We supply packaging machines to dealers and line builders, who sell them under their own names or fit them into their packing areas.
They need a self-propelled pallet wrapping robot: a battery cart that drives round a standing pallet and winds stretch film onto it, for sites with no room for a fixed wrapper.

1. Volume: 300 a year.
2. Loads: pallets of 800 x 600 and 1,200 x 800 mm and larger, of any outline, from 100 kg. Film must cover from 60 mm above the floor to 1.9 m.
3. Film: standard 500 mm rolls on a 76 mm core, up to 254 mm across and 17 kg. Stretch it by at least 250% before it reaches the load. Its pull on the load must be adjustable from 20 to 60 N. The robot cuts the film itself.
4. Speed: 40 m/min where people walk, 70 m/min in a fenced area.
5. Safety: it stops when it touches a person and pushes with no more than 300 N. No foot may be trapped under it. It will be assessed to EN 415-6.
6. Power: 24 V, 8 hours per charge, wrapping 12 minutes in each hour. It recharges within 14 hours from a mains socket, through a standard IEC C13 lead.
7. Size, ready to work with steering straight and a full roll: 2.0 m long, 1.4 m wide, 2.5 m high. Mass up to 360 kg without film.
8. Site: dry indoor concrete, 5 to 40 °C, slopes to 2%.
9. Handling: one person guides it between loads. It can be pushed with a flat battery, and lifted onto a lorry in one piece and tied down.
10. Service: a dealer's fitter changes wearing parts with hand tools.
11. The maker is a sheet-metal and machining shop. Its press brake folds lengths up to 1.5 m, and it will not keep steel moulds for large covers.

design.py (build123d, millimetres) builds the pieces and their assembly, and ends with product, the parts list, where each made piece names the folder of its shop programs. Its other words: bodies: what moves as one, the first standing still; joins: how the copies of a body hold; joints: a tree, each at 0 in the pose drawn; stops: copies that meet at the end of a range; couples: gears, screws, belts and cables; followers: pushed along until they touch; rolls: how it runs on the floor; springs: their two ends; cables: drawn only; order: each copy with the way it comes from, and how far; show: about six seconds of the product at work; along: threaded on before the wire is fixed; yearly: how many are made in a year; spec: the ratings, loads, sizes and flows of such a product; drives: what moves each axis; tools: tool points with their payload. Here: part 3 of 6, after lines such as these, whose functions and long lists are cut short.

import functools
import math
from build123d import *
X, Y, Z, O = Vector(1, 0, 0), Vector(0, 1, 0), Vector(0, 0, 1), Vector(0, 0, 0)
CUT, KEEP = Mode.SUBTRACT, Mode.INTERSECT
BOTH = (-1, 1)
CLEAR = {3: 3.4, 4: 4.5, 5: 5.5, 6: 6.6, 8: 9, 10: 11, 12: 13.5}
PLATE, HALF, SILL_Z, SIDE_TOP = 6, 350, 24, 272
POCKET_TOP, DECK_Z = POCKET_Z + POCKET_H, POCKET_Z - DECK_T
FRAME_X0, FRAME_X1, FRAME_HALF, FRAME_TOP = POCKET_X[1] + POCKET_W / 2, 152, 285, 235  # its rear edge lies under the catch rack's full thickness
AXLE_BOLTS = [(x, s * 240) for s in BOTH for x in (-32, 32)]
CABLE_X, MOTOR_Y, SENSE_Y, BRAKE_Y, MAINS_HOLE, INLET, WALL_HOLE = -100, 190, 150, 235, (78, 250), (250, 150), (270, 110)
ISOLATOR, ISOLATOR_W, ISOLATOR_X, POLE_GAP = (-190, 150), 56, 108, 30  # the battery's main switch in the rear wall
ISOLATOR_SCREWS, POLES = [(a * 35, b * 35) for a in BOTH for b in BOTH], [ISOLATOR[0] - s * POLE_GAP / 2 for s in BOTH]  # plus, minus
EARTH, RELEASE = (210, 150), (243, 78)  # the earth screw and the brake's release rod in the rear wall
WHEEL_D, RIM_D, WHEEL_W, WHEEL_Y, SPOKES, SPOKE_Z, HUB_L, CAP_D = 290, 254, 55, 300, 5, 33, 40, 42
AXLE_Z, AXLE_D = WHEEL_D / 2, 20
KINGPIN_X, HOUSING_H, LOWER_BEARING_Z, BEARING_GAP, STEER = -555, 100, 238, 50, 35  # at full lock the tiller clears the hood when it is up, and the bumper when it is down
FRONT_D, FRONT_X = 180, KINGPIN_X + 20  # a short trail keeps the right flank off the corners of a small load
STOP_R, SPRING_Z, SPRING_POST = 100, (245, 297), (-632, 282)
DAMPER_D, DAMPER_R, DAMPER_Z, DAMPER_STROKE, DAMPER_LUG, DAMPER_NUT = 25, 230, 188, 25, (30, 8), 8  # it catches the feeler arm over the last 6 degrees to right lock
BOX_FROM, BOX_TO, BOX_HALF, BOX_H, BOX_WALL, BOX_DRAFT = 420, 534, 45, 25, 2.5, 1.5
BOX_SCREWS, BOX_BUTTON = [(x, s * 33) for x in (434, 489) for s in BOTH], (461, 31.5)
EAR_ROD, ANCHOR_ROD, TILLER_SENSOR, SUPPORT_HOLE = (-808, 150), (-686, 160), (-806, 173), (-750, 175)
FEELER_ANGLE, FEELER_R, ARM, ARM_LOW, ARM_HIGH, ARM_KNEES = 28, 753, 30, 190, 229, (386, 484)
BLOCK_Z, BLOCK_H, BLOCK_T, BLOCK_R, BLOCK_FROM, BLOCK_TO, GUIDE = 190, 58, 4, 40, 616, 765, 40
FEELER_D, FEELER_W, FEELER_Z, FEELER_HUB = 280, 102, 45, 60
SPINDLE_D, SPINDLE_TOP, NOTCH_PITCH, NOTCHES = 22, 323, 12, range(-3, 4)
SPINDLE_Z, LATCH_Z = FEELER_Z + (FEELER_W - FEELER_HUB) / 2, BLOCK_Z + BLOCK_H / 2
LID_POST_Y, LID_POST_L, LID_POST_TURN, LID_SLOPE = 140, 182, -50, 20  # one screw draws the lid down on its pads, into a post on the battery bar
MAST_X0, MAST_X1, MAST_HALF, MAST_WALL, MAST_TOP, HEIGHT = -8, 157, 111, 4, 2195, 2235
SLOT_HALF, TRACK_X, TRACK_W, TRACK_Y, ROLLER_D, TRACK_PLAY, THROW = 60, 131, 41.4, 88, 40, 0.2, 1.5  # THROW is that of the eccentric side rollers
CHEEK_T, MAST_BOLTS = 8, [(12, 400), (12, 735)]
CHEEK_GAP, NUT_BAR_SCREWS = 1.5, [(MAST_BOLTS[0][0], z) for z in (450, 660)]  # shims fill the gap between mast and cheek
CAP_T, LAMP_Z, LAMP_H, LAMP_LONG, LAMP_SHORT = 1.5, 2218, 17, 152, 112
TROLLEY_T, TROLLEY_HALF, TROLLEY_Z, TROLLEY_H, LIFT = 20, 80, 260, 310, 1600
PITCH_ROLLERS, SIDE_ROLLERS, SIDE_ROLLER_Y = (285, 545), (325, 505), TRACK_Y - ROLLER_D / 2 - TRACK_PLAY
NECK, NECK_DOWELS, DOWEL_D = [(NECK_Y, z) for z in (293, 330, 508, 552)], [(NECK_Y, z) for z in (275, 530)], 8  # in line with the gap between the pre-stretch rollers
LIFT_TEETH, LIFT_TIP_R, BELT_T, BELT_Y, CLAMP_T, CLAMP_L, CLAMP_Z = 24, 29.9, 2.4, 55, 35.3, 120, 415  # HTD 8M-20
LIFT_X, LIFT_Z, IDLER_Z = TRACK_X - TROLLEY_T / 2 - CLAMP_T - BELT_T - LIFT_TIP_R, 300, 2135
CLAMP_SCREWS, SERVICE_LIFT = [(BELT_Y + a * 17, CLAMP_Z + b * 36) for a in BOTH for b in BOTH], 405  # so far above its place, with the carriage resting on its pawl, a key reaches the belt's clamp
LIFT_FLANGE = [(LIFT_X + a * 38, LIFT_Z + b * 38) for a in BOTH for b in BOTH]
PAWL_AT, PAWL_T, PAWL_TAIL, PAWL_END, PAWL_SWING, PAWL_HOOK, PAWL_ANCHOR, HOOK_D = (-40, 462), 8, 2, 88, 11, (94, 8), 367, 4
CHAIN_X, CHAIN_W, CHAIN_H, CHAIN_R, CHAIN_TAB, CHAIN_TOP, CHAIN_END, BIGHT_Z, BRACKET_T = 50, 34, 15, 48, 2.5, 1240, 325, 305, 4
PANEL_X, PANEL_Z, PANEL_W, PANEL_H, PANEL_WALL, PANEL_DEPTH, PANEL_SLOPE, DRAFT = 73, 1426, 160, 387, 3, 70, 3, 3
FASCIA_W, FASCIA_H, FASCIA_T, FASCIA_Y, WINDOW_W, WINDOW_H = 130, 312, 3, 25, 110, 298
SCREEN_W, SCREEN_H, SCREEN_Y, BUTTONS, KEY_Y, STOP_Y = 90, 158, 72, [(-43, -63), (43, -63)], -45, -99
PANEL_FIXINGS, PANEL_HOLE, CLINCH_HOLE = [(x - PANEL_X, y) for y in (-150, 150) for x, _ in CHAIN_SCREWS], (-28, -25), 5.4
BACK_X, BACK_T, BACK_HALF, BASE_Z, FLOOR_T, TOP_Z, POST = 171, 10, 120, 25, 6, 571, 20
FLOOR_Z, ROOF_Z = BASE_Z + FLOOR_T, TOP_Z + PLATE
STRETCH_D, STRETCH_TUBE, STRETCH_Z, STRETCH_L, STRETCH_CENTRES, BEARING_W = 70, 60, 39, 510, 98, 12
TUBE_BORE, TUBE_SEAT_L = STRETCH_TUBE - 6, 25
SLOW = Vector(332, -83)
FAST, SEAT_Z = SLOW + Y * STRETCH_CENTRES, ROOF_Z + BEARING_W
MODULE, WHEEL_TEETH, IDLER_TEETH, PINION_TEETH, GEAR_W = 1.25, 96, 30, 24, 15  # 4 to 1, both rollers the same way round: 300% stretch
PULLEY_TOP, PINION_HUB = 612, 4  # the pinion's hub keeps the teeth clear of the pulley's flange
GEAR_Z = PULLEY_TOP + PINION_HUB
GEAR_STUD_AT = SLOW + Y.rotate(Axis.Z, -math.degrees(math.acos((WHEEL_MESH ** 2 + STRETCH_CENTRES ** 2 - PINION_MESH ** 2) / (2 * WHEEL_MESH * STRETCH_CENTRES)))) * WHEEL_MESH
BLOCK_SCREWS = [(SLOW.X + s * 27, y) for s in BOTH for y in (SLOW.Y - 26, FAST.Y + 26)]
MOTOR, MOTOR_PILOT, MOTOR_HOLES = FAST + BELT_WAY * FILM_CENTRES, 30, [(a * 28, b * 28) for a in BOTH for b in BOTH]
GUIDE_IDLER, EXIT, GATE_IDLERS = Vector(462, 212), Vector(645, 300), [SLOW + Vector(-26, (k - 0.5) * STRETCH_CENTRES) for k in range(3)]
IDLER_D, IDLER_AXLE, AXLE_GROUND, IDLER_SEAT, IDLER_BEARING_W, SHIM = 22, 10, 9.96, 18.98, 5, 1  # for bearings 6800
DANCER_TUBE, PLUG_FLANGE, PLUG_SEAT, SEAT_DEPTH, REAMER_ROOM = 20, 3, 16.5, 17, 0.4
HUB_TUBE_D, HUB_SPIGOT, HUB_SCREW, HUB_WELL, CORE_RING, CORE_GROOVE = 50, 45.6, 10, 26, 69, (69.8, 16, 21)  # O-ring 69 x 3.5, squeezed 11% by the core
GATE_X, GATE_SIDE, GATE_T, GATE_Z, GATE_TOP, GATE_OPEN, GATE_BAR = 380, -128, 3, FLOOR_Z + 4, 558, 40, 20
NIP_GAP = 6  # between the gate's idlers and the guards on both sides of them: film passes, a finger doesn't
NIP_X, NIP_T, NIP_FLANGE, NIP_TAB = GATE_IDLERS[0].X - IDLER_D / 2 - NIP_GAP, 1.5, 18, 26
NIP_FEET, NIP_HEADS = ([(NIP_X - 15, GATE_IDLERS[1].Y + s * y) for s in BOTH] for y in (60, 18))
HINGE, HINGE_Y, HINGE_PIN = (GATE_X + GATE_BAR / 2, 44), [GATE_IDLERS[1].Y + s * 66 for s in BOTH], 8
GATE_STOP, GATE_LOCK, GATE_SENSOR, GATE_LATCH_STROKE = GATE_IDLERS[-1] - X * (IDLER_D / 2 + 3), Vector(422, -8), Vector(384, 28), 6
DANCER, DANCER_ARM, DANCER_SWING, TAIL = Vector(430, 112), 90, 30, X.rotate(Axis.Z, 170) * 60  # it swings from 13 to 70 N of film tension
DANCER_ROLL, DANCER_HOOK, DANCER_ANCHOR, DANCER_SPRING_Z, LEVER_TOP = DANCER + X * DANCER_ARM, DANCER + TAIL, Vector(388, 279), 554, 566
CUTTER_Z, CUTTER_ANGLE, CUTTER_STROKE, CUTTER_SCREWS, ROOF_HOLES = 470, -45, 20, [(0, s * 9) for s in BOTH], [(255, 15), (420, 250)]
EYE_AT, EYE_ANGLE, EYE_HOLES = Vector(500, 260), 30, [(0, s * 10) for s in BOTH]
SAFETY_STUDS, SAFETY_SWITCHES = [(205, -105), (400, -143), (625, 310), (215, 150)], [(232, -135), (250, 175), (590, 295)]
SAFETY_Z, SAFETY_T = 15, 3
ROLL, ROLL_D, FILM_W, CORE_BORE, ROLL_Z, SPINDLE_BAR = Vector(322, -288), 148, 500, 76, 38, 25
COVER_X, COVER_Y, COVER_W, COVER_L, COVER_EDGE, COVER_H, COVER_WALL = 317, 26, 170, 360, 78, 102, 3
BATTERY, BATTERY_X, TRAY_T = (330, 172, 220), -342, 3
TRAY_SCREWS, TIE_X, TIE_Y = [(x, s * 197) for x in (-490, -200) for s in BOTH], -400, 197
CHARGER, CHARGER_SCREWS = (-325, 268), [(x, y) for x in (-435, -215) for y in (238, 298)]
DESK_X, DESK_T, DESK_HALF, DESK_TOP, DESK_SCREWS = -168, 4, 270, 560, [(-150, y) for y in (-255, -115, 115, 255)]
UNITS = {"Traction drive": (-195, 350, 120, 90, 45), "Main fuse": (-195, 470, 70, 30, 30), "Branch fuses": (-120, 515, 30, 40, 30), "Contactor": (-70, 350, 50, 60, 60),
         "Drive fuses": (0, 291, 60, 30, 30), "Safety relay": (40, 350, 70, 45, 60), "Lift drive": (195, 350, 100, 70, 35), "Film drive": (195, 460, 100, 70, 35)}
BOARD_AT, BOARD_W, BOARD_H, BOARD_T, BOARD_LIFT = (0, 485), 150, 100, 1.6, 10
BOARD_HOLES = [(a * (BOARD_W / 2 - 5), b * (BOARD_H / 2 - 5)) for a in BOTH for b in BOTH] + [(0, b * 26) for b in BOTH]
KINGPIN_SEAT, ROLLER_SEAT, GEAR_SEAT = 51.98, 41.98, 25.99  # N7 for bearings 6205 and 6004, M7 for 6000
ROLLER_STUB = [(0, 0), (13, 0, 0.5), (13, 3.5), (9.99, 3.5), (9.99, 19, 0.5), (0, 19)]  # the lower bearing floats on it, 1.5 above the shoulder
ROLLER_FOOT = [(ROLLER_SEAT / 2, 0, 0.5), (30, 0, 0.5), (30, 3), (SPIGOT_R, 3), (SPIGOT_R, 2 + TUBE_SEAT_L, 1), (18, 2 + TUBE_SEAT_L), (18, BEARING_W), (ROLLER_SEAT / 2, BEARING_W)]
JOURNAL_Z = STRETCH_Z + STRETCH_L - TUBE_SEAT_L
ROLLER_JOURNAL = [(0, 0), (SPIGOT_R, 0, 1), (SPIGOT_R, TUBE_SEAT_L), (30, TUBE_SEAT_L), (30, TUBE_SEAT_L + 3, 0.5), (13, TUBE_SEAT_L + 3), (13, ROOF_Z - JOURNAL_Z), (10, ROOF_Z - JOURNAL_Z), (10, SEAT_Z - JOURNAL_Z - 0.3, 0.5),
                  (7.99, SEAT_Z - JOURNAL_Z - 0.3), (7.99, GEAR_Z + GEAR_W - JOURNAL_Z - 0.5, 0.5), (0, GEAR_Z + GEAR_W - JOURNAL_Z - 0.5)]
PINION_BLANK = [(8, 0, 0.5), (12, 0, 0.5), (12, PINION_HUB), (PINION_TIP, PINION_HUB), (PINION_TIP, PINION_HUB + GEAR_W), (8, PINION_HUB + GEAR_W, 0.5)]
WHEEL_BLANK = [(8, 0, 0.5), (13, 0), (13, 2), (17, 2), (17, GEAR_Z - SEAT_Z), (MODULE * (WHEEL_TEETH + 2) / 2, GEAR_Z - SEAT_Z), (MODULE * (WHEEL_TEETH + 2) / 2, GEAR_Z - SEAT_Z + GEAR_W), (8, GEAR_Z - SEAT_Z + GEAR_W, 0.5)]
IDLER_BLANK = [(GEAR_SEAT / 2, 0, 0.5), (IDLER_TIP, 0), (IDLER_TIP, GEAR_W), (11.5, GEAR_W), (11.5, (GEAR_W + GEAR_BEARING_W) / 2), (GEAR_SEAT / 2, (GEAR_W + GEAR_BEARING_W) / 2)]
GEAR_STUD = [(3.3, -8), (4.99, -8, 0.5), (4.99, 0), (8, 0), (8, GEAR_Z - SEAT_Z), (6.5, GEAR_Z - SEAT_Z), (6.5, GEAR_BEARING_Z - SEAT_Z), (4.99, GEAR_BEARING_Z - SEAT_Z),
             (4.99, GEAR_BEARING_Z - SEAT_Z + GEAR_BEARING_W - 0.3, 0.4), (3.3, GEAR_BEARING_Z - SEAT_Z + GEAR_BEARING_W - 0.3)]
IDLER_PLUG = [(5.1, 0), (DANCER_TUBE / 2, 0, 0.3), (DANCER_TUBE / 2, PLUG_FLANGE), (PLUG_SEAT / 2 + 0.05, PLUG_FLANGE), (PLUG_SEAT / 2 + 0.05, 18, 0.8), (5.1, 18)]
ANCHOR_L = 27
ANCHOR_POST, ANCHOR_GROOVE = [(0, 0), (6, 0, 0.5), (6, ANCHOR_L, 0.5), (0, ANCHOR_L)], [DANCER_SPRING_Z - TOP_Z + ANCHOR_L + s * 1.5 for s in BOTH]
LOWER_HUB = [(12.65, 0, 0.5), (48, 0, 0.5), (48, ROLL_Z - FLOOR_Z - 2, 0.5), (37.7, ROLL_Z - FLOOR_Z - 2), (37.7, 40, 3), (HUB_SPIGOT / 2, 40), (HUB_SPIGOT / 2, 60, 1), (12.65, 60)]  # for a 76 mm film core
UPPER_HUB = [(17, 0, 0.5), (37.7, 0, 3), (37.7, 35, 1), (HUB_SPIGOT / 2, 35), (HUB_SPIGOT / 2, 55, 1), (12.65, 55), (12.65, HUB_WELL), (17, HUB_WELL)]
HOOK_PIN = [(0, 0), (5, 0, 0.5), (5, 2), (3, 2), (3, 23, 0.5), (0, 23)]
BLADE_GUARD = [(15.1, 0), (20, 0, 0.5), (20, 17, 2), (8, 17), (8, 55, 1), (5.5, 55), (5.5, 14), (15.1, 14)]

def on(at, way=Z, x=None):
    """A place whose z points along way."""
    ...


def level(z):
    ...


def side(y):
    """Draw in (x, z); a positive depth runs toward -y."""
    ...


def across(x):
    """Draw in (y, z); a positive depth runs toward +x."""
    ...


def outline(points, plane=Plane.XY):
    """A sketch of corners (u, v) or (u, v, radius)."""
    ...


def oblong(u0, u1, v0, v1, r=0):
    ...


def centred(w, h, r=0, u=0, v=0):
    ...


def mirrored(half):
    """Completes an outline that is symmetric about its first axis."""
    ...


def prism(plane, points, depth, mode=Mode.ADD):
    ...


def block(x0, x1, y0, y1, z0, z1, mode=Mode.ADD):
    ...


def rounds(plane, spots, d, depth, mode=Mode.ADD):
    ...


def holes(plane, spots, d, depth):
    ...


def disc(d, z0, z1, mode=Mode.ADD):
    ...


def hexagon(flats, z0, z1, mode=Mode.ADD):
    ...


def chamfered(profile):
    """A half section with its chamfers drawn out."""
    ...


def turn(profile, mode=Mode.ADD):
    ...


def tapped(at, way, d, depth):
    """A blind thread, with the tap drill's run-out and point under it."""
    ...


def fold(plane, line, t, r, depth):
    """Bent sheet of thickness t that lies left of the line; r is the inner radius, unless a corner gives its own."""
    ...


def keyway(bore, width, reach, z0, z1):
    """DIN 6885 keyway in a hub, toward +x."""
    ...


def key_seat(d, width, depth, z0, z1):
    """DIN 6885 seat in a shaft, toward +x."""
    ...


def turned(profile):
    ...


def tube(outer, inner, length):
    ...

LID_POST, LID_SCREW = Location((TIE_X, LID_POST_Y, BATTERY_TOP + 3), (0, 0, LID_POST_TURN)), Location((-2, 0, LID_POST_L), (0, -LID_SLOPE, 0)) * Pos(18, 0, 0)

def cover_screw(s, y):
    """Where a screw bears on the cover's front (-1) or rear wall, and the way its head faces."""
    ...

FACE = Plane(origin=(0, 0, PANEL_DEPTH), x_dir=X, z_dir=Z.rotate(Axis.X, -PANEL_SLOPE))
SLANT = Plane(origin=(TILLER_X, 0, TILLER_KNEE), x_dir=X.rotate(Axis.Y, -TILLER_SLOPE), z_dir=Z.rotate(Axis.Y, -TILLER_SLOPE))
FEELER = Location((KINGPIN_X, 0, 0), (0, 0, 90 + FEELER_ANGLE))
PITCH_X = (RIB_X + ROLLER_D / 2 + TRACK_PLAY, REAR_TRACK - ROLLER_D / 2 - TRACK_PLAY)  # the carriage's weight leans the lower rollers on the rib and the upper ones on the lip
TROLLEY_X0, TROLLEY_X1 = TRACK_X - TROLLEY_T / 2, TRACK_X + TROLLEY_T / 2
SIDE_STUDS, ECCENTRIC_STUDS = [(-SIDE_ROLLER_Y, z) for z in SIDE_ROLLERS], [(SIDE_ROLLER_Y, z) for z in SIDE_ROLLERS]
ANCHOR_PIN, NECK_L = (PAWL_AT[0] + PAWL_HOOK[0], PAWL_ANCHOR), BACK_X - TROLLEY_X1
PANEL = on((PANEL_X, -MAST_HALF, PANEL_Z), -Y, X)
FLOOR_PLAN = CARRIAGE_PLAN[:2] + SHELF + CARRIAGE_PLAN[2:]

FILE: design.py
def make_carriage_post():
    with BuildPart() as post:
        prism(level(FLOOR_Z), centred(POST, POST), TOP_Z - FLOOR_Z)
        tapped(Z * TOP_Z, -Z, 8, 18)
        holes(side(POST), [(x, CUTTER_Z + z) for x, z in CUTTER_SCREWS], CLEAR[4], 2 * POST)
    return post.part


def make_roll_spindle():
    with BuildPart() as spindle:
        disc(SPINDLE_BAR, BASE_Z, ROLL_Z + FILM_W + 1)
        tapped(Z * (ROLL_Z + FILM_W + 1), -Z, 8, 18)
    return spindle.part


def make_bearing_block():
    with BuildPart() as seat:
        prism(level(0), oblong(SLOW.X - 38, SLOW.X + 38, SLOW.Y - 37, FAST.Y + 37, 10), BEARING_W)
        holes(level(0), [SLOW, FAST], ROLLER_SEAT, BEARING_W)
        holes(level(0), BLOCK_SCREWS, CLEAR[6], BEARING_W)
        holes(level(0), [GEAR_STUD_AT], 10, BEARING_W)
    return seat.part


def make_roller_stub():
    with BuildPart() as stub:
        turn(ROLLER_STUB)
        tapped(O, Z, 6, 12)
    return stub.part


def make_roller_foot():
    return turned(ROLLER_FOOT)


def make_roller_tube():  # its ends are milled square, and hold foot and journal in line
    return tube(STRETCH_TUBE, TUBE_BORE, STRETCH_L)


def make_roller_sleeve():
    return tube(STRETCH_D, STRETCH_TUBE, STRETCH_L)


JOURNAL_KEY = (SEAT_Z + 3 - JOURNAL_Z, GEAR_Z + GEAR_W - 3 - JOURNAL_Z)


def make_roller_journal():
    with BuildPart() as journal:
        turn(ROLLER_JOURNAL)
        key_seat(16, 5, 3, *JOURNAL_KEY)
        tapped(Z * ROLLER_JOURNAL[-1][1], -Z, 6, 14)
    return journal.part


BACKLASH = 0.12


def cut_teeth(teeth, z0, z1):
    """Involute gaps of 20 degrees, with a tooth on +x."""
    pitch = MODULE * teeth / 2
    base, root, tip = pitch * math.cos(math.radians(20)), pitch - 1.25 * MODULE, pitch + 1.2 * MODULE

    def flank(r, s):
        roll = lambda radius: math.tan(math.acos(base / radius)) - math.acos(base / radius)
        angle = math.pi / teeth + s * (math.pi / teeth / 2 + BACKLASH / 2 / pitch - roll(pitch) + roll(max(r, base)))
        return r * math.cos(angle), r * math.sin(angle)

    radii = [root + (tip - root) * k / 6 for k in range(7)]
    with BuildSketch() as gap:
        with BuildLine():
            for s in BOTH:
                Spline([flank(r, s) for r in radii])
            for r in (root, tip):
                Line(flank(r, -1), flank(r, 1))
        make_face()
    with BuildSketch(level(z0)) as gaps:
        with PolarLocations(0, teeth):
            add(gap.sketch)
    extrude(gaps.sketch, amount=z1 - z0, dir=Z, mode=CUT)


def make_pinion():
    with BuildPart() as pinion:
        turn(PINION_BLANK)
        cut_teeth(PINION_TEETH, PINION_HUB, PINION_HUB + GEAR_W)
        keyway(16, 5, 2.3, 0, PINION_HUB + GEAR_W)
    return pinion.part


def make_gear_wheel():
    with BuildPart() as wheel:
        turn(WHEEL_BLANK)
        cut_teeth(WHEEL_TEETH, GEAR_Z - SEAT_Z, GEAR_Z - SEAT_Z + GEAR_W)
        keyway(16, 5, 2.3, 0, GEAR_Z - SEAT_Z + GEAR_W)
    return wheel.part


def make_idler_gear():
    with BuildPart() as gear:
        turn(IDLER_BLANK)
        cut_teeth(IDLER_TEETH, 0, GEAR_W)
    return gear.part


def make_gear_stud():
    return turned(GEAR_STUD)


def meshed(at, angle, teeth, other, other_teeth):
    """How a gear at other is turned, to mesh with one at at whose first tooth points along angle."""
    line = math.degrees(math.atan2(other.Y - at.Y, other.X - at.X))
    return line + 180 - (180 - (line - angle) * teeth) / other_teeth


LONG_AXLE, SHORT_AXLE = TOP_Z - FLOOR_Z, GATE_TOP - GATE_Z - 2 * GATE_T


def axle_bar(length):
    with BuildPart() as axle:
        disc(AXLE_GROUND, 0, length)
        tapped(O, Z, 6, 14)
        tapped(Z * length, -Z, 6, 14)
    return axle.part


DANCER_L = LONG_AXLE - 2 * PLUG_FLANGE - 0.6


def idler_length(axle):
    return axle - 2 * SHIM - 0.6


def make_long_axle():
    return axle_bar(LONG_AXLE)


def make_short_axle():
    return axle_bar(SHORT_AXLE)


def reamed_tube(d, length, seat, depth):
    """Drilled and reamed at both ends for its bearings."""
    with BuildPart() as idler:
        add(tube(d, d - 4, length))
        for z, way in ((0, 1), (length, -1)):
            disc(round(2 * seat - 1) / 2, z, z + way * (depth + REAMER_ROOM), CUT)
            disc(seat, z, z + way * depth, CUT)
    return idler.part


def idler_tube(axle):
    return reamed_tube(IDLER_D, idler_length(axle), IDLER_SEAT, IDLER_BEARING_W)


def make_long_idler():
    return idler_tube(LONG_AXLE)


def make_short_idler():
    return idler_tube(SHORT_AXLE)


def make_dancer_tube():  # it only rocks, on plain plugs
    return reamed_tube(DANCER_TUBE, DANCER_L, PLUG_SEAT, SEAT_DEPTH)


def make_idler_plug():
    return turned(IDLER_PLUG)

def make_gate():
    """A wall over the rollers, turned in at both sides. Its top and bottom flanges are cut to fingers, which carry the idlers."""
    r, root = IDLER_D / 2, GATE_X - 7
    tip, low, high = GATE_IDLERS[0].X - r, GATE_IDLERS[0].Y - r, GATE_IDLERS[-1].Y + r
    gaps = [corner for a, b in zip(GATE_IDLERS, GATE_IDLERS[1:]) for corner in ((tip, a.Y + r, r), (root - 2, a.Y + r, 30), (root - 2, b.Y - r, 30), (tip, b.Y - r, r))]
    far, lip = 2 * GATE_IDLERS[1].Y - GATE_SIDE, GATE_IDLERS[0].X + r + NIP_GAP
    with BuildPart() as gate:
        fold(side(far - 9), [(root - 1, GATE_Z), (GATE_X, GATE_Z), (GATE_X, GATE_TOP), (root - 1, GATE_TOP)], GATE_T, 3, far - GATE_SIDE - 18)
        fold(level(GATE_Z + 9), [(lip, GATE_SIDE), (GATE_X, GATE_SIDE), (GATE_X, far), (lip, far)], GATE_T, 3, GATE_TOP - GATE_Z - 18)
        for z in (GATE_Z, GATE_TOP - GATE_T):
            prism(level(z), [(root, high, 8), (root, low, 8), (tip, low, r), *gaps, (tip, high, r)], GATE_T)
        holes(level(GATE_Z), GATE_IDLERS, CLEAR[6], GATE_TOP - GATE_Z)
    return gate.part


def make_nip_guard():  # shuts the rollers' front, where the film runs in; with the gate off, a key reaches the neck screws through it
    left, right, tab = GATE_IDLERS[0].Y, GATE_IDLERS[-1].Y, NIP_X - NIP_TAB
    with BuildPart() as guard:
        fold(level(FLOOR_Z + 5), [(NIP_X - NIP_FLANGE, left), (NIP_X, left), (NIP_X, right), (NIP_X - NIP_FLANGE, right)], NIP_T, NIP_T, TOP_Z - FLOOR_Z - 10)
        for ((_, a), (_, b)), line in ((NIP_FEET, [(tab, FLOOR_Z), (NIP_X, FLOOR_Z), (NIP_X, FLOOR_Z + 10)]), (NIP_HEADS, [(NIP_X, TOP_Z - 10), (NIP_X, TOP_Z), (tab, TOP_Z)])):
            fold(side(b + 12), line, NIP_T, NIP_T, b - a + 24)
        holes(level(FLOOR_Z), NIP_FEET, CLEAR[4], NIP_T)
        holes(level(TOP_Z), NIP_HEADS, CLINCH_HOLE, -NIP_T)
        holes(across(NIP_X), NECK, 8, -NIP_T)
    return guard.part


def make_gate_bar():  # the gate's hinge, welded along its foot
    length = HINGE_Y[1] - HINGE_Y[0]
    with BuildPart() as bar:
        disc(GATE_BAR, 0, length)
        tapped(O, Z, 6, 14)
        tapped(Z * length, -Z, 6, 14)
    return bar.part


def make_gate_lug():  # the open gate lies on its sloping edge
    lean, near = math.radians(GATE_OPEN), GATE_X + 0.5
    slope = lambda x: (x, HINGE[1] + GATE_BAR / 2 / math.sin(lean) + (x - HINGE[0]) / math.tan(lean))
    with BuildPart() as lug:
        prism(side(PLATE), [(near, FLOOR_Z), (GATE_X + 34, FLOOR_Z), (*slope(GATE_X + 34), 4), (*slope(near), 12)], PLATE)
        holes(side(PLATE), [HINGE], HINGE_PIN + 0.1, PLATE)
    return lug.part


def make_gate_striker():  # takes the plunger's pin, and is what the gate's sensor sees
    with BuildPart() as striker:
        prism(level(GATE_TOP), oblong(GATE_X - 18, GATE_LOCK.X + 12, GATE_LOCK.Y - 12, GATE_SENSOR.Y + 12, 6), PLATE)
        holes(level(GATE_TOP), [GATE_LOCK], 6.5, PLATE)
    return striker.part


def make_dancer_arm():
    with BuildPart() as arm:
        with BuildSketch():
            SlotCenterPoint((DANCER_ROLL - DANCER) / 2, DANCER_ROLL - DANCER, 20)
            Circle(17)
        extrude(amount=GATE_T)
        disc(DANCER_TUBE + 0.3, 0, GATE_T, CUT)
        holes(level(0), [DANCER_ROLL - DANCER], CLEAR[6], GATE_T)
    return arm.part


def make_dancer_lever():
    with BuildPart() as lever:
        with BuildSketch():
            SlotCenterPoint(TAIL / 2, TAIL, 18)
            Circle(17)
            Polygon(O, Vector(-8, 42), Vector(-30, 30), TAIL * 0.7, align=None)  # the cam that the sensor reads
        extrude(amount=GATE_T)
        disc(DANCER_TUBE + 0.3, 0, GATE_T, CUT)
        holes(level(0), [TAIL], 6.2, GATE_T)
    return lever.part


def make_dancer_anchor():  # a groove holds the spring's hook
    with BuildPart() as post:
        turn(ANCHOR_POST)
        turn(oblong(3.5, 7, *ANCHOR_GROOVE), CUT)
        tapped(Z * ANCHOR_L, -Z, 6, 8)
    return post.part


def make_dancer_hook():
    return turned(HOOK_PIN)


def make_blade_guard():  # the blade lies inside it until the solenoid pushes
    with BuildPart() as guard:
        turn(BLADE_GUARD)
        holes(across(0), [(0, 7)], 4, 25)
    return guard.part


BLADE_HOLE, BLADE_HEEL, BLADE_TIP, BLADE_BEVEL = 4, (16, 4), (30, 0), 20


def make_blade():
    with BuildPart() as blade:
        prism(level(0), mirrored([(0, BLADE_HEEL[1]), BLADE_HEEL, BLADE_TIP]), 1)
        holes(level(0), [(BLADE_HOLE, 0)], 3.1, 1)
        for s in BOTH:
            edge = (Vector(BLADE_TIP) - Vector(BLADE_HEEL[0], s * BLADE_HEEL[1])).normalized()
            inward = Z.cross(edge) * -s
            split(bisect_by=Plane(origin=BLADE_TIP, z_dir=inward * math.sin(math.radians(BLADE_BEVEL)) - Z * math.cos(math.radians(BLADE_BEVEL))))
    return blade.part


def make_safety_plate():  # it lies under the whole floor and the roll's shelf
    with BuildPart() as plate:
        prism(level(SAFETY_Z), FLOOR_PLAN, SAFETY_T)
        holes(level(SAFETY_Z), SAFETY_STUDS, 6, SAFETY_T)
    return plate.part


def make_cover_clip():
    x = COVER_W / 2 - COVER_WALL / math.cos(math.radians(DRAFT))
    at, way = cover_screw(1, COVER_Y)
    with BuildPart() as clip:
        fold(side(10), [(x - 28, 0), (x, 0), (x - 28 * math.tan(math.radians(DRAFT)), 28)], 2, 2, 20)
        holes(level(0), [(COVER_W / 2 - 22, 0)], CLEAR[4], 2)
        holes(Plane(on(at, way)), [O], CLINCH_HOLE, -8)
    return clip.part


def make_drag_felt():
    return tube(80, SPINDLE_BAR + 1, 2)


def roll_hub(profile):
    with BuildPart() as hub:
        turn(profile)
        holes(across(0), [(0, max(p[1] for p in profile) - HUB_SCREW)], 2.6, HUB_TUBE_D / 2)
    return hub.part


def make_lower_hub():  # an O-ring in its groove grips the core, so that the brake holds the film back
    with BuildPart() as hub:
        add(roll_hub(LOWER_HUB))
        turn(oblong(CORE_GROOVE[0] / 2, CORE_BORE / 2, *CORE_GROOVE[1:]), CUT)
    return hub.part


def make_upper_hub():
    return roll_hub(UPPER_HUB)


HUB_TUBE_Z, HUB_TUBE_L = FLOOR_Z + 42, ROLL_Z + FILM_W - FLOOR_Z - 77
HUB_SCREWS = [(0, z) for z in (HUB_SCREW, HUB_TUBE_L - HUB_SCREW)]


def make_hub_tube():
    with BuildPart() as sleeve:
        add(tube(HUB_TUBE_D, HUB_TUBE_D - 4, HUB_TUBE_L))
        holes(across(0), HUB_SCREWS, 3.9, HUB_TUBE_D)
    return sleeve.part


# Springs


def spring_ends(a, b, r, other_r=None):
    """The facing sides of two pins, between which a tension spring is drawn."""
    way = (Vector(b) - Vector(a)).normalized()
    return Vector(a) + way * r, Vector(b) - way * (other_r or r)


PAWL_X, ROLL_TOP = TROLLEY_X1 + 1.5, ROLL_Z + FILM_W
SPRINGS = {  # wire, outside diameter, coils, free length, ends
    # The pair gives 42 N m straight ahead and 19 at 35 degrees, where a corner at full speed and the film's pull ask for 8.
    "Steering spring": (4, 46, 22, 136, spring_ends((KINGPIN_X - STOP_R, 0, SPRING_Z[0]), (*SPRING_POST, SPRING_Z[0]), 8)),
    "Tiller spring": (3, 28, 22, 111, spring_ends((EAR_ROD[0], 0, EAR_ROD[1]), (ANCHOR_ROD[0], 0, ANCHOR_ROD[1]), 4)),
    "Dancer spring": (2.5, 16, 46, 138, spring_ends(DANCER_HOOK + Z * DANCER_SPRING_Z, DANCER_ANCHOR + Z * DANCER_SPRING_Z, 3, 6)),
    # Its loops stand crosswise, and each slips over a pin into the pin's neck.
    "Pawl spring": (1.2, 9, 40.25, 62, spring_ends(*[(PAWL_X + PAWL_T / 2, ANCHOR_PIN[0], z) for z in (PAWL_AT[1] + PAWL_HOOK[1], PAWL_ANCHOR)], HOOK_D / 2, 3)),
    "Drag spring": (2.5, 31, 4, 45, (ROLL + Z * (ROLL_TOP - HUB_WELL + 1.5), ROLL + Z * (ROLL_TOP + 1)))}  # presses the hubs on the felt: 20 to 25 N of film tension, from a full roll to an empty one


def coil(name):
    wire, outer, _, _, (a, b) = SPRINGS[name]
    return tube(outer, outer - 2 * wire, (b - a).length)


def make_steering_spring():
    return coil("Steering spring")


def make_tiller_spring():
    return coil("Tiller spring")


def make_dancer_spring():
    return coil("Dancer spring")


def make_pawl_spring():
    return coil("Pawl spring")


def make_drag_spring():
    return coil("Drag spring")


# Electrics


def make_battery_tray():
    """A flange on each side locates the two blocks; four ears take the screws."""
    x, y = BATTERY[0] / 2 + 0.5 + TRAY_T, BATTERY[1] + 0.8 + TRAY_T
    with BuildPart() as tray:
        fold(side(y - 8), [(BATTERY_X - x, 35), (BATTERY_X - x, 0), (BATTERY_X + x, 0), (BATTERY_X + x, 35)], TRAY_T, 3, 2 * y - 16)
        prism(level(0), oblong(BATTERY_X - x + 9, BATTERY_X + x - 9, -TIE_Y - 14, TIE_Y + 14, 6), TRAY_T)
        for s in BOTH:
            block(-384, -222, s * (y - 10), s * (TIE_Y + 20), 0, TRAY_T, CUT)
        fold(across(-380), [(-y, 35), (-y, 0), (y, 0), (y, 35)], TRAY_T, 3, 154)
        holes(level(0), TRAY_SCREWS, CLEAR[5], TRAY_T)
        holes(level(0), [(TIE_X, s * TIE_Y) for s in BOTH], CLEAR[5], TRAY_T)
    return tray.part


def make_battery_bar():
    with BuildPart() as bar:
        fold(side(TIE_Y + 16), [(-20, 22), (-20, 0), (20, 0), (20, 22)], 3, 3, 2 * TIE_Y + 32)
        holes(level(0), [(0, s * TIE_Y) for s in BOTH], CLEAR[5], 3)
    return bar.part


def make_lid_post():
    tip = (LID_SCREW * Pos(10, 0, 0)).position
    with BuildPart() as post:
        fold(side(10), [(tip.X, tip.Z), (-2, LID_POST_L), (-2, 0)], 4, 4, 20)
        holes(Plane(LID_SCREW), [O], 6, -4)
    return post.part


def unit_screws():
    return [(y + s * (w / 2 + 8), z) for y, z, w, _, _ in UNITS.values() for s in BOTH]


def make_control_plate():
    with BuildPart() as plate:
        fold(side(DESK_HALF), [(DESK_X, DESK_TOP), (DESK_X, POCKET_TOP), (DESK_X + 28, POCKET_TOP)], DESK_T, DESK_T, 2 * DESK_HALF)
        holes(level(POCKET_TOP), DESK_SCREWS, CLEAR[5], DESK_T)
        holes(across(DESK_X), unit_screws(), 4, DESK_T)
        holes(across(DESK_X), [(BOARD_AT[0] + u, BOARD_AT[1] + v) for u, v in BOARD_HOLES], 4.2, DESK_T)
    return plate.part


def make_control_board():
    with BuildPart() as board:
        prism(level(0), centred(BOARD_W, BOARD_H), BOARD_T)
        holes(level(0), BOARD_HOLES, 3.2, BOARD_T)
    return board.part


# Standard parts

KEY_SIZE = {3: 2.5, 4: 3, 5: 4, 6: 5, 8: 6, 10: 8, 12: 10}
FLATS = {5: 8, 6: 10, 8: 13, 10: 16, 12: 18, 20: 30, 25: 30}


def shank(d, length):
    return [(0, -length), (d / 2, -length, min(0.12 * d, 0.6)), (d / 2, 0)]


def cap_screw(d, length):
    head = {3: 5.5, 4: 7, 5: 8.5, 6: 10, 8: 13, 10: 16, 12: 18}[d] / 2
    with BuildPart() as screw:
        turn(shank(d, length) + [(head, 0), (head, d, d / 12), (0, d)])
        hexagon(KEY_SIZE[d], 0.45 * d, d, CUT)
    return screw.part


def button_screw(d, length):
    head, high, key = {4: (3.8, 2.2, 2.5), 5: (4.75, 2.75, 3), 6: (5.25, 3.3, 4), 8: (7, 4.4, 5), 10: (8.75, 5.5, 6)}[d]
    with BuildPart() as screw:
        revolve(outline(chamfered(shank(d, length) + [(0, 0)])[:-1] + [(head, 0), (head, 0.15 * high), (0.75 * head, high, 0.55 * high), (0, high)], Plane.XZ), Axis.Z)
        hexagon(key, 0.35 * high, high, CUT)
    return screw.part


def sunk_screw(d, length):
    with BuildPart() as screw:
        turn(shank(d, length)[:2] + [(d / 2, -0.62 * d), (1.12 * d, 0), (0, 0)])
        hexagon(KEY_SIZE[d] - 1 if d > 4 else 2.5, -0.43 * d, 0, CUT)
    return screw.part


def pan_screw(d, length, head, high):
    with BuildPart() as screw:
        turn(shank(d, length) + [(head / 2, 0), (head / 2, high, 0.45 * high), (0, high)])
        for w, h in ((0.55 * head, 0.7), (0.7, 0.55 * head)):
            prism(level(high), centred(w, h), -0.55 * high, CUT)
    return screw.part


def hex_bolt(d, length):
    with BuildPart() as bolt:
        turn(shank(d, length) + [(0, 0)])
        hexagon(FLATS[d], 0, {5: 3.5, 6: 4, 8: 5.3, 10: 6.4, 12: 7.5}[d])
    return bolt.part


def lock_nut(d):
    high, whole_high = {5: (4.7, 6.2), 6: (5.2, 7), 8: (6.8, 9.2), 10: (8.4, 11.4), 12: (10.8, 14.4), 20: (18, 24)}[d]
    with BuildPart() as nut:
        hexagon(FLATS[d], 0, high)
        turn([(0, high), (0.47 * FLATS[d], high), (0.4 * FLATS[d], whole_high), (0, whole_high)])
        disc(d, 0, whole_high, CUT)
    return nut.part


def plain_nut(d, high):
    with BuildPart() as nut:
        hexagon(FLATS[d], 0, high)
        disc(d, 0, high, CUT)
    return nut.part


def wing_nut():
    with BuildPart() as nut:
        turn([(0, 0), (6, 0), (4.8, 7.8), (0, 7.8)])
        prism(side(1.2), [(-5, 2.8), (5, 2.8), (15, 10, 2), (15, 15.6, 2), (10, 15.6), (4, 7), (-4, 7), (-10, 15.6), (-15, 15.6, 2), (-15, 10, 2)], 2.4)
        disc(6, 0, 16, CUT)
    return nut.part


SHOULDERS = {8: (6, 11, 13, 5.5), 12: (10, 16, 18, 9)}  # ISO 7379: thread, its length, the head's diameter and height


def shoulder_screw(d, length):
    size, threaded, head, high = SHOULDERS[d]
    with BuildPart() as screw:
        turn([(0, -length - threaded), (size / 2, -length - threaded, 0.6), (size / 2, -length), (d / 2 - 0.01, -length), (d / 2 - 0.01, 0), (head / 2, 0), (head / 2, high, 0.5), (0, high)])
        hexagon(d / 2, 0.4 * high, high, CUT)
    return screw.part


def spring_anchor(d, length, neck):
    with BuildPart() as pin:
        disc(d, 0, length)
        turn(oblong(0.35 * d, d / 2, neck - 0.8, neck + 0.8), CUT)
    return pin.part


def dowel(d, length):
    return turned([(0, 0), (d / 2, 0, d / 10), (d / 2, length, d / 10), (0, length)])


def slotted_shim():
    with BuildPart() as shim:
        prism(level(0), [(-14, -14, 14), (14, -14), (14, -5.5), (-5.5, -5.5, 5.5), (-5.5, 5.5, 5.5), (14, 5.5), (14, 14), (-14, 14, 14)], CHEEK_GAP)
    return shim.part


def set_screw(d, length):
    with BuildPart() as screw:
        turn(shank(d, length) + [(0, 0)])
        hexagon(d / 2, -d / 2, 0, CUT)
    return screw.part


def clinch_nut():
    return turned([(2, -0.9), (CLINCH_HOLE / 2, -0.9), (CLINCH_HOLE / 2, 0), (3.95, 0), (3.95, 2), (2, 2)])


def o_ring(bore, cord):
    with BuildPart() as ring:
        Torus((bore + cord) / 2, cord / 2)
    return ring.part


def ring_terminal():
    with BuildPart() as terminal:
        disc(8, 0, 0.8)
        block(0, 10, -2, 2, 0, 0.8)
        rounds(across(7), [(0, 2.5)], 4.5, 10)
        disc(4.3, 0, 0.8, CUT)
    return terminal.part


def grommet(hole, wall):
    r = hole / 2
    return turned([(r - 2, -2), (r + 2, -2, 1), (r + 2, 0), (r, 0), (r, wall), (r + 2, wall), (r + 2, wall + 2, 1), (r - 2, wall + 2)])


def parallel_key(width, length):
    with BuildPart() as key:
        prism(across(0), oblong(-width / 2, width / 2, 0, length, width / 2), width)
    return key.part


def e_clip():
    with BuildPart() as clip:
        turn([(5, 0), (10, 0), (10, 1.2), (5, 1.2)])
        block(0, 11, -4.2, 4.2, 0, 1.2, CUT)
    return clip.part


def bearing_rings(bore, outer, width, land):
    """Inner and outer ring, which meet at the diameter land."""
    return tube(land, bore, width), turned([(land / 2 + 0.1, 0), (outer / 2, 0, 0.3), (outer / 2, width, 0.3), (land / 2 + 0.1, width)])


# Bought units

DRIVE_MOTOR = (-108, 140)
RELEASE_X, RELEASE_L, RELEASE_SWITCH_X = DRIVE_MOTOR[0] + 4, 276, DRIVE_MOTOR[0] + 40


def transaxle_case():
    with BuildPart() as case:
        axle, (x, z) = [(0, AXLE_Z)], DRIVE_MOTOR
        rounds(side(292), axle, 44, 584)
        rounds(side(40), axle, 150, 80)
        rounds(side(40), [(x, z)], 118, 80)
        prism(side(40), [(x, z - 59), (0, AXLE_Z - 75), (0, AXLE_Z + 75), (x, z + 59)], 80)
        rounds(side(70), axle, 80, 140)
        for s in BOTH:
            prism(level(FRAME_TOP - PLATE), centred(92, 36, 6, 0, s * AXLE_BOLTS[-1][1]), -24)
            block(-18, 18, s * 226, s * 254, AXLE_Z, FRAME_TOP - 12)
            holes(side(s * 292), axle, 26.1, s * 40)
        holes(level(FRAME_TOP - PLATE), AXLE_BOLTS, 10, -24)
    return case.part


def transaxle_motor():
    with BuildPart() as motor:
        rounds(side(40), [DRIVE_MOTOR], 104, -175)
        prism(level(DRIVE_MOTOR[1]), centred(36, 40, 4, CABLE_X, MOTOR_Y), 62)
    return motor.part


def transaxle_brake():
    with BuildPart() as brake:
        rounds(side(215), [DRIVE_MOTOR], 86, -42)
        prism(across(RELEASE_X), oblong(RELEASE[0] - 7, RELEASE[0] + 7, RELEASE[1] - 8, DRIVE_MOTOR[1] - 33, 3), -8)  # hand release
        holes(across(RELEASE_X), [RELEASE], 6, -8)
    return brake.part


def release_switch():
    """It sits under the brake. The hand release pushes its plunger in, which forces both contacts open."""
    y, z = RELEASE[0], RELEASE[1] + 14
    with BuildPart() as switch:
        block(RELEASE_X + 8, RELEASE_SWITCH_X, y - 8, y + 8, z - 6, z + 20)
        holes(side(215), [DRIVE_MOTOR], 86, -42)
        rounds(across(RELEASE_X + 8), [(y, z)], 6, -7.5)
    return switch.part


def transaxle_shaft():
    with BuildPart() as shaft:
        turn([(0, -48), (13, -48), (13, 0), (9.99, 0), (9.99, HUB_L - 0.5, 0.5), (0, HUB_L - 0.5)])
        key_seat(AXLE_D, 6, 3.5, 4, 36)
        disc(8, HUB_L - 24.5, HUB_L, CUT)
    return shaft.part


def front_wheel():
    with BuildPart() as wheel:
        turn([(12.1, -28), (28, -28), (28, -7), (64, -7), (68, -25), (74, -25), (74, 25), (68, 25), (64, 7), (28, 7), (28, 28), (12.1, 28)])
        holes(level(-10), [X.rotate(Axis.Z, 72 * k) * 46 for k in range(5)], 24, 20)
    return wheel.part


def front_tyre():
    with BuildPart() as tyre:
        revolve(outline([(74, -25), (FRONT_D / 2, -25, 7), (FRONT_D / 2, 25, 7), (74, 25)], Plane.XZ), Axis.Z)
    return tyre.part


FEELER_RIM = 80


def feeler_tyre():
    r, h = FEELER_D / 2, FEELER_W / 2
    with BuildPart() as tyre:
        grooves = [p for z in (-30, -15, 0, 15, 30) for p in ((r, z - 1.5), (r - 4, z - 1.5), (r - 4, z + 1.5), (r, z + 1.5))]
        revolve(outline([(FEELER_RIM, 9 - h), (FEELER_RIM + 18, -h, 30), (r, -h, 14), *grooves, (r, h, 14), (FEELER_RIM + 18, h, 30), (FEELER_RIM, h - 9)], Plane.XZ), Axis.Z)
        with BuildSketch(level(-h)) as sipes:
            with PolarLocations(r, 48):
                Rectangle(7, 3.5)
        extrude(sipes.sketch, amount=FEELER_W, dir=Z, mode=CUT)
    return tyre.part


def feeler_rim():
    h, hub = FEELER_W / 2 - 9, FEELER_HUB / 2 - 2
    half = [(14.1, hub), (23, hub), (23, 6), (56, 6), (70, 16), (76, h), (76, h + 4), (FEELER_RIM + 5, h + 4), (FEELER_RIM, h)]
    return turned([(r, -z) for r, z in half] + half[::-1])


def plunger_body():
    with BuildPart() as body:
        disc(12, SPINDLE_D / 2 + 1, BLOCK_R)
        hexagon(19, BLOCK_R, BLOCK_R + 7)
        disc(6.05, 0, 60, CUT)
    return body.part


def plunger_pin():
    return turned([(0, 5.5), (3, 5.5, 0.5), (3, BLOCK_R + 7), (8, BLOCK_R + 7), (8, BLOCK_R + 15), (14, BLOCK_R + 18), (14, BLOCK_R + 24, 2), (0, BLOCK_R + 24)])


def taper_grip():
    return turned(shank(8, 14) + [(10.5, 0), (13, 38, 2), (0, 38)])


def buffer(d, length, stud):
    return turned(shank(6, stud) + [(d / 2, 0), (d / 2, length, 2), (0, length)])


DAMPER_BODY = (12, 112)


def damper():
    """z = 0 is where the feeler arm stands at full lock, 1 before the piston's own end."""
    front, back = DAMPER_BODY
    return turned([(4.05, front), (DAMPER_D / 2, front, 1), (DAMPER_D / 2, back, 1), (0, back), (0, 70), (4.05, 70)])


def damper_rod():
    tip = 1 - DAMPER_STROKE
    return turned([(0, tip), (9, tip, 3), (9, tip + 10), (4, tip + 10), (4, 40), (0, 40)])


SENSOR_L, SWITCH_L = 36, 46


def sensor():
    """M12 x 1 barrel, its active face at z = 0."""
    return turned([(0, 0), (6, 0, 0.5), (6, SENSOR_L - 4), (4, SENSOR_L - 4), (4, SENSOR_L), (0, SENSOR_L)])


def track_stud():
    with BuildPart() as stud:
        turn(shank(8, 14) + [(5, 0), (5, 22), (0, 22)])
        hexagon(17, 0, 7.5)
        hexagon(5, 17, 22, CUT)
    return stud.part


def track_wheel():
    return turned([(5.05, 8), (ROLLER_D / 2, 8, 1), (ROLLER_D / 2, 22, 1), (5.05, 22)])


def eccentric_stud():
    """Its wheel stands THROW to one side of its shank."""
    with BuildPart() as stud:
        turn(shank(8, 28) + [(0, 0)])
        hexagon(17, 0, 7.5)
        rounds(level(0), [(THROW, 0)], 10, 22)
        hexagon(4, -28, -24, CUT)
    return stud.part


def plate_switch():
    with BuildPart() as switch:
        turn([(3.05, 0), (6, 0, 0.5), (6, 16), (9, 16), (9, SWITCH_L, 1), (0, SWITCH_L), (0, 24), (3.05, 24)])
    return switch.part


def pulley(teeth, tip, groove, width, bore, hub=0, key=None):
    """An HTD pulley between two flanges of 1."""
    with BuildPart() as wheel:
        disc(2 * tip, 1, width + 1)
        holes(level(1), [X.rotate(Axis.Z, 360 * k / teeth) * (tip - 0.2 * groove) for k in range(teeth)], groove, width)
        for z in (0, width + 1):
            disc(2 * tip + 6, z, z + 1)
        if hub:
            disc(1.7 * bore, width + 2, width + 2 + hub)
        disc(bore, 0, width + 2 + hub, CUT)
        if key:
            keyway(bore, *key, 0, width + 2 + hub)
    return wheel.part


def belt(r1, r2, centres, t, width):
    """Round a wheel at the origin and one on +x; its teeth are left off."""
    with BuildPart() as band:
        for grow, mode in ((t, Mode.ADD), (0, CUT)):
            lean = (r1 - r2) / centres
            way = Vector(lean, math.sqrt(1 - lean ** 2))
            a, b = way * (r1 + grow), X * centres + way * (r2 + grow)
            with BuildSketch():
                with BuildLine():
                    Line(a, b)
                    ThreePointArc(b, (centres + r2 + grow, 0), (b.X, -b.Y))
                    Line((b.X, -b.Y), (a.X, -a.Y))
                    ThreePointArc((a.X, -a.Y), (-r1 - grow, 0), a)
                make_face()
            extrude(amount=width, dir=Z, mode=mode)
    return band.part


CHEEK_Y = MAST_HALF + CHEEK_GAP + CHEEK_T
LIFT_PULLEY_Y, WORM_X, WORM_Y, FLANGE_T = BELT_Y - 12, LIFT_X - 63, CHEEK_Y + 51, 9


def lift_gearmotor():
    with BuildPart() as unit:
        prism(side(CHEEK_Y), centred(98, 98, 8, LIFT_X, LIFT_Z), -FLANGE_T)
        rounds(side(CHEEK_Y), [(LIFT_X, LIFT_Z)], 70, -16)
        rounds(side(CHEEK_Y + 16), [(LIFT_X, LIFT_Z)], 90, -70)
        block(WORM_X, LIFT_X, WORM_Y - 17, WORM_Y + 17, LIFT_Z - 26, LIFT_Z + 26)
        rounds(level(LIFT_Z - 40), [(WORM_X, WORM_Y)], 34, 96)
        rounds(level(LIFT_Z + 56), [(WORM_X, WORM_Y)], 80, 175)
        rounds(level(LIFT_Z + 231), [(WORM_X, WORM_Y)], 50, 24)  # encoder
        holes(side(CHEEK_Y), [(LIFT_X, LIFT_Z)], 22.1, -50)
        holes(side(CHEEK_Y), LIFT_FLANGE, CLEAR[6], -FLANGE_T)
    return unit.part


def lift_shaft():
    with BuildPart() as shaft:
        turn([(0, 0.5), (8.99, 0.5, 0.5), (8.99, 36), (11, 36), (11, CHEEK_Y + 50 - LIFT_PULLEY_Y), (0, CHEEK_Y + 50 - LIFT_PULLEY_Y)])
        key_seat(18, 6, 3.5, 4, 32)
        disc(6, 0, 18.5, CUT)
    return shaft.part


def clamp_plate():
    with BuildPart() as plate:
        prism(across(0), centred(50, CLAMP_L, 3, BELT_Y, CLAMP_Z), 8)
        holes(across(0), CLAMP_SCREWS, 6, 8)
    return plate.part


CAP_POST_L = HEIGHT - CAP_T - MAST_TOP - PLATE


def cap_post():
    with BuildPart() as post:
        turn(shank(6, 8) + [(0, 0)])
        hexagon(10, 0, CAP_POST_L)
        disc(6, CAP_POST_L - 14, CAP_POST_L, CUT)
    return post.part


def chain_end(middle, foot, screws):
    """An end link of the energy chain. Its tab takes the screws, and the ties that grip the leads."""
    y = middle - CHAIN_H / 2
    with BuildPart() as link:
        prism(level(foot), centred(CHAIN_W, CHAIN_H, 1, CHAIN_X, middle), -20)
        prism(level(foot), centred(CHAIN_W - 8, CHAIN_H - 2 * CHAIN_TAB, 0, CHAIN_X, middle), -20, CUT)
        block(CHAIN_X - CHAIN_W / 2 + 1, CHAIN_X + CHAIN_W / 2 - 1, y, y + CHAIN_TAB, foot, screws[0][1] + 8)
        holes(side(y), screws, CLEAR[5], -CHAIN_TAB)
    return link.part


def cable_clip():
    with BuildPart() as clip:
        prism(level(-8), oblong(0, 19, -27, 27, 2), 16)
        prism(level(-8), oblong(1.5, 17.5, -25.5, 25.5, 1), 16, CUT)
    return clip.part


def lamp(length):
    """Its lens fills the cap's slot; z = 0 is the cap's inner face."""
    with BuildPart() as bar:
        prism(level(0), centred(length + 6, LAMP_H + 3, 2), -5)
        prism(level(0), centred(length - 0.4, LAMP_H - 0.4, LAMP_H / 2 - 0.2), CAP_T + 0.3)
    return bar.part


def touch_screen():
    with BuildPart() as screen:
        prism(level(0), centred(SCREEN_W, SCREEN_H, 1), FASCIA_T)
        prism(level(0), centred(SCREEN_W + 14, SCREEN_H + 14, 3), -26)
    return screen.part


def button_body(bezel, depth):
    return turned([(0, -depth), (8, -depth), (8, 0), (bezel / 2, 0), (bezel / 2, 5, 1.5), (0, 5)])


def button_cap(d):
    return turned([(0, 5), (d / 2, 5), (d / 2, 8, 1), (0, 8)])


def key_switch():
    with BuildPart() as switch:
        add(button_body(28, 28))
        disc(20, 5, 8)
        prism(level(8), centred(12, 2.4), -2.5, CUT)
    return switch.part


def mushroom():
    return turned([(0, -36), (11, -36), (11, 0), (14, 0), (14, 18), (20, 20), (20, 29, 3), (0, 30)])


FILM_MOTOR_L = 215


def film_gearmotor():
    with BuildPart() as unit:
        prism(level(0), centred(80, 80, 14), -60)
        disc(76, -FILM_MOTOR_L, -60)
        disc(MOTOR_PILOT, 0, 3)
        disc(20.1, -20, 3, CUT)
        holes(level(0), MOTOR_HOLES, 6, -16)
    return unit.part


def film_shaft():
    with BuildPart() as shaft:
        turn([(0, -20), (10, -20), (10, SEAT_Z - TOP_Z), (7.99, SEAT_Z - TOP_Z), (7.99, PULLEY_TOP - TOP_Z - 0.5, 0.5), (0, PULLEY_TOP - TOP_Z - 0.5)])
        key_seat(16, 5, 3, SEAT_Z - TOP_Z + 3, SEAT_Z - TOP_Z + 19)
        disc(6, PULLEY_TOP - TOP_Z - 16.5, PULLEY_TOP - TOP_Z, CUT)
    return shaft.part


SOLENOID_L, PLUNGER_END = 55, 72

def solenoid():
    with BuildPart() as unit:
        turn([(0, 0), (15, 0), (15, SOLENOID_L, 1), (5.05, SOLENOID_L), (5.05, 8), (0, 8)])
        holes(level(0), CUTTER_SCREWS, 4, 12)  # two screws set the blade upright
        block(-6, -4.05, -4, 4, 8, SOLENOID_L)  # keeps the plunger from turning
    return unit.part


def solenoid_plunger():
    with BuildPart() as plunger:
        disc(10, 8, PLUNGER_END)
        block(-6, -4, -6, 6, 8, PLUNGER_END - 8, CUT)
        block(0, 6, -6, 6, PLUNGER_END - 8, PLUNGER_END, CUT)
        holes(across(0), [(0, PLUNGER_END - 8 + BLADE_HOLE)], 3, -6)
    return plunger.part


def photocell():
    with BuildPart() as eye:
        prism(level(0), oblong(-16, 16, -18, 24, 2), 20)
        rounds(side(24), [(0, 10)], 14, -2)
        holes(level(0), EYE_HOLES, CLEAR[4], 20)
    return eye.part


def boxed(w, h, depth, fins=False):
    """A unit in a case, with a screw tab at each side."""
    with BuildPart() as unit:
        prism(level(0), centred(w + 30, min(h, 24), 3), 3)
        prism(level(0), centred(w, h, 3), depth)
        holes(level(0), [(s * (w / 2 + 8), 0) for s in BOTH], CLEAR[4], 3)
        for k in range(-3, 4) if fins else ():
            prism(level(depth), centred(w / 16, h, 0, k * w / 8), -8, CUT)
    return unit.part


TERMINALS = [(s * 130, -53.3) for s in BOTH]


def battery():
    with BuildPart() as cell:
        prism(level(0), centred(*BATTERY[:2], 6), BATTERY[2] - 8)
        fillet(cell.edges().group_by(Axis.Z)[0], 4)
        rounds(level(BATTERY[2] - 8), TERMINALS, 18, 8)
    return cell.part


def post_boot():
    """Its bore is 4% under the post."""
    return turned([(8.65, 0), (12, 0), (12, 12, 2), (3.6, 12), (3.6, 8), (8.65, 8)])


def charger():
    with BuildPart() as unit:
        prism(level(0), centred(244, 90, 4, *CHARGER), 3)
        prism(level(0), centred(196, 90, 4, *CHARGER), 120)
        for k in range(-7, 8):
            prism(level(120), centred(6, 90, 0, CHARGER[0] + 12 * k, CHARGER[1]), -10, CUT)
        holes(level(0), CHARGER_SCREWS, CLEAR[5], 3)
    return unit.part


def mains_inlet():
    with BuildPart() as inlet:
        prism(level(0), centred(50, 24, 8), 3)
        holes(level(0), [(s * 20, 0) for s in BOTH], CLEAR[3], 3)
        prism(level(0), centred(27.2, 19.6, 1), -22)
        prism(level(3), [(-12, -8), (12, -8), (12, 3), (7, 8), (-7, 8), (-12, 3)], -17, CUT)
        for x, y in ((-7, -2), (7, -2), (0, 2)):
            prism(level(-14), centred(2, 4, 0, x, y), 14)
    return inlet.part


ISOLATOR_SPINDLE = [(0, -12), (8, -12), (8, -8), (5, -8), (5, 4), (0, 4)]  # its collar keeps the handle in


def isolator():
    """Its four studs lie under its cover, and the leads leave upward."""
    with BuildPart() as switch:
        prism(level(0), centred(ISOLATOR_W + 28, ISOLATOR_W + 28, 7), 4)
        prism(level(0), centred(ISOLATOR_W, ISOLATOR_W, 4), -60)
        holes(level(0), ISOLATOR_SCREWS, CLEAR[4], 4)
        turn(ISOLATOR_SPINDLE, CUT)
    return switch.part


def isolator_handle():
    with BuildPart() as handle:
        disc(50, 4, 10)
        turn(ISOLATOR_SPINDLE)
        prism(level(10), centred(14, 60, 6), 20)
        holes(across(-7), [(20, 20)], 8, 14)  # for a padlock
    return handle.part


def inlet_boot():
    """Stretched by 6%, it grips the inlet's body; its end grips the two leads."""
    with BuildPart() as boot:
        prism(level(0), centred(31.2, 23.6, 3), -30)
        prism(level(0), centred(25.6, 18.4, 1), -28, CUT)
        holes(level(-28), [O], 7.2, -2)
        holes(level(-28), [(0, 7)], 3.2, -2)
    return boot.part


# Places

WHEELS = [on((0, s * WHEEL_Y, AXLE_Z), s * Y, X) for s in BOTH]
FRONT = on((FRONT_X, 0, FRONT_D / 2), -Y, X)
FEELER_AXIS = (FEELER * Pos(FEELER_R, 0, 0)).position
FEELER_WHEEL = Pos(FEELER_AXIS + Z * (FEELER_Z + FEELER_W / 2))
LATCH_WAY = X.rotate(Axis.Z, 180 + FEELER_ANGLE)
LATCH = on(FEELER_AXIS + Z * LATCH_Z, LATCH_WAY)
GRIP, GRIP_UNDER = Location(SLANT), Location(SLANT) * Rot(180, 0, 0)
GRIP_BUTTONS = [GRIP_UNDER * Pos(BOX_BUTTON[0], s * BOX_BUTTON[1], BOX_H) for s in BOTH]
FASCIA = PANEL * Location(FACE)
PANEL_BUTTONS = [FASCIA * Pos(x, y, FASCIA_T) for x, y in (*BUTTONS, (0, KEY_Y))]
COVER = Pos(COVER_X, COVER_Y, ROOF_Z)
LIFT_PULLEY = on((LIFT_X, LIFT_PULLEY_Y, LIFT_Z), Y, X)
LIFT_IDLER = on((LIFT_X, BELT_Y, IDLER_Z), Y, Z)
CLAMP_X = TROLLEY_X0 - CLAMP_T
STUDS = [on((x, s * TROLLEY_HALF, z), s * Y) for s in BOTH for x, z in zip(PITCH_X, PITCH_ROLLERS)] + [on((TROLLEY_X0, y, z), -X) for y, z in SIDE_STUDS]
ECCENTRICS = [on((TROLLEY_X0, y, z), -X, Z) for y, z in ECCENTRIC_STUDS]
ROLLERS = STUDS + [at * Pos(THROW, 0, 0) for at in ECCENTRICS]
PAWL = Pos(PAWL_X, *PAWL_AT)
IDLER_GEAR_ANGLE = meshed(SLOW, 90, WHEEL_TEETH, GEAR_STUD_AT, IDLER_TEETH)
STRETCHERS = [Location(SLOW, (0, 0, 90)), Location(FAST, (0, 0, meshed(GEAR_STUD_AT, IDLER_GEAR_ANGLE, IDLER_TEETH, FAST, PINION_TEETH)))]
